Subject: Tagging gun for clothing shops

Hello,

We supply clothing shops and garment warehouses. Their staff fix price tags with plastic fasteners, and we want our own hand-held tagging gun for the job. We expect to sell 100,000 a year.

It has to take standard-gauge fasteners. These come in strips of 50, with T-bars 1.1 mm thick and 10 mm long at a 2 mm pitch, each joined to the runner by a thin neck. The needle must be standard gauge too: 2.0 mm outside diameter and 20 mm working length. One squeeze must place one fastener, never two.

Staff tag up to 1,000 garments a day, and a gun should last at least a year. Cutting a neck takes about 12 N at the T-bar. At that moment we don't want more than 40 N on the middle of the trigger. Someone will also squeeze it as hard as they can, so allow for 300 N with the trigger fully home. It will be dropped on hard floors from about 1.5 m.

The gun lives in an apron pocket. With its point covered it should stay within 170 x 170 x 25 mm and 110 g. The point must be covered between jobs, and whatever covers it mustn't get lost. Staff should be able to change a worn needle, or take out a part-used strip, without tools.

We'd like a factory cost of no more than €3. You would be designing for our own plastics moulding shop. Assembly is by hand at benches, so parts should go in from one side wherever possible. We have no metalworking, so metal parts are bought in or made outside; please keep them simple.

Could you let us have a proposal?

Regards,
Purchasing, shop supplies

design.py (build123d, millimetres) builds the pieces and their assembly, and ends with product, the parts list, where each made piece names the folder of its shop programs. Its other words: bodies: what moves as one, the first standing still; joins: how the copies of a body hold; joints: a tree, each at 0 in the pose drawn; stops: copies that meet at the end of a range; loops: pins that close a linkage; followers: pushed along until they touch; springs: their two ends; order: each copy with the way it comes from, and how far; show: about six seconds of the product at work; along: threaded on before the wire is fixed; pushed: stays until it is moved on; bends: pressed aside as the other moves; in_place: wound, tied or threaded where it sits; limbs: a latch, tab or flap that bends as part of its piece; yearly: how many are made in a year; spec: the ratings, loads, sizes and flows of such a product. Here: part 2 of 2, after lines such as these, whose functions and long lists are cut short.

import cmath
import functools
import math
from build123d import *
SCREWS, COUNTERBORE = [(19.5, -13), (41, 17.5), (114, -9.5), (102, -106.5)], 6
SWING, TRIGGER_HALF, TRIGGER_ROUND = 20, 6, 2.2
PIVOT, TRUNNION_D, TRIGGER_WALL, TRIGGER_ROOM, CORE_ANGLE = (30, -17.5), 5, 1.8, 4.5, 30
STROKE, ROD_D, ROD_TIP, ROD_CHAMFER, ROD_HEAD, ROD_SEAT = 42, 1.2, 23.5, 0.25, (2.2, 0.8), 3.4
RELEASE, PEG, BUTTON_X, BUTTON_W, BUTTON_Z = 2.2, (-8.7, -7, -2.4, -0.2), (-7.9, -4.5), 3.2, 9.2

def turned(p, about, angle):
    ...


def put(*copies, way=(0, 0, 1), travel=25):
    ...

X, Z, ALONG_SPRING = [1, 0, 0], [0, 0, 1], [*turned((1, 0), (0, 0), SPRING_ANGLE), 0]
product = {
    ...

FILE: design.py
    "order": [
        put("Main half-1"),
        {"group": "needle", "steps": [put("Needle stem-1"), put("Needle base-1")]}, put("@needle", way=(-1, 0, 0), travel=40),
        {"put": ["Guard-1"], "path": [[0, 0, 25], [-25, 0, 0]]},
        put("Lock pin-1"), put("Lock lever-1", way=(0, 0, -1)),  # staked before anything lies loose in the half
        put("Strip release-1"),
        {"group": "pawl", "steps": [put("Holding pawl-1"), put("Pawl spring-1", way=X)]}, put("@pawl"),
        put("Feed rocker-1"), put("Feed bar-1"),
        {"group": "wire", "steps": [put("Feed wire-1"), {"put": ["Feed spring-1"], "in_place": "threaded"}]}, put("@wire"),  # the open coil runs on round the bend
        {"group": "slider", "steps": [put("Push rod-1"), put("Slider-1")]}, put("@slider"),
        {"group": "guide", "steps": [put("Spring guide-1"), put("Return spring-1", way=ALONG_SPRING, travel=60), put("Spring shoe-1", way=ALONG_SPRING)]},
        {"group": "linkage", "steps": [put("Link-1"), put("Lever pin-1"), put("Drive lever-1"), put("Link-2"), put("@guide", way=[-v for v in ALONG_SPRING]), put("Link pin-1")]},
        {"group": "drive", "steps": [put("Trigger-1"), put("@linkage", way=(*turned((1, 0), (0, 0), CORE_ANGLE), 0), travel=60), put("Coupling pin-1", "Guide pin-1")]},
        put("@drive"), put("Cover half-1"), put(*[f"Screw-{k + 1}" for k in range(len(SCREWS))]),
    ],
    "spec": {"size": [151, 151, 20], "grams": 90, "drop_mm": 1500,
             "work": [{"drive": "squeeze", "by": "hand", "out": "rod", "travel": STROKE, "newtons": 12}],
             "loads": [{"joint": "squeeze", "newtons": 300}]},  # a full grip, against the end stop
    "show": [{"move": {"guard": 25}, "seconds": 0.6}]
    + [{"move": {"squeeze": a}, "seconds": t, "steady": True} for a, t in ((SWING - 2.8, 0.6), (SWING, 1.8), (5, 0.6), (0, 1.8))]
    + [{"move": {"release": s}, "seconds": 0.3} for s in (RELEASE, 0)],
}
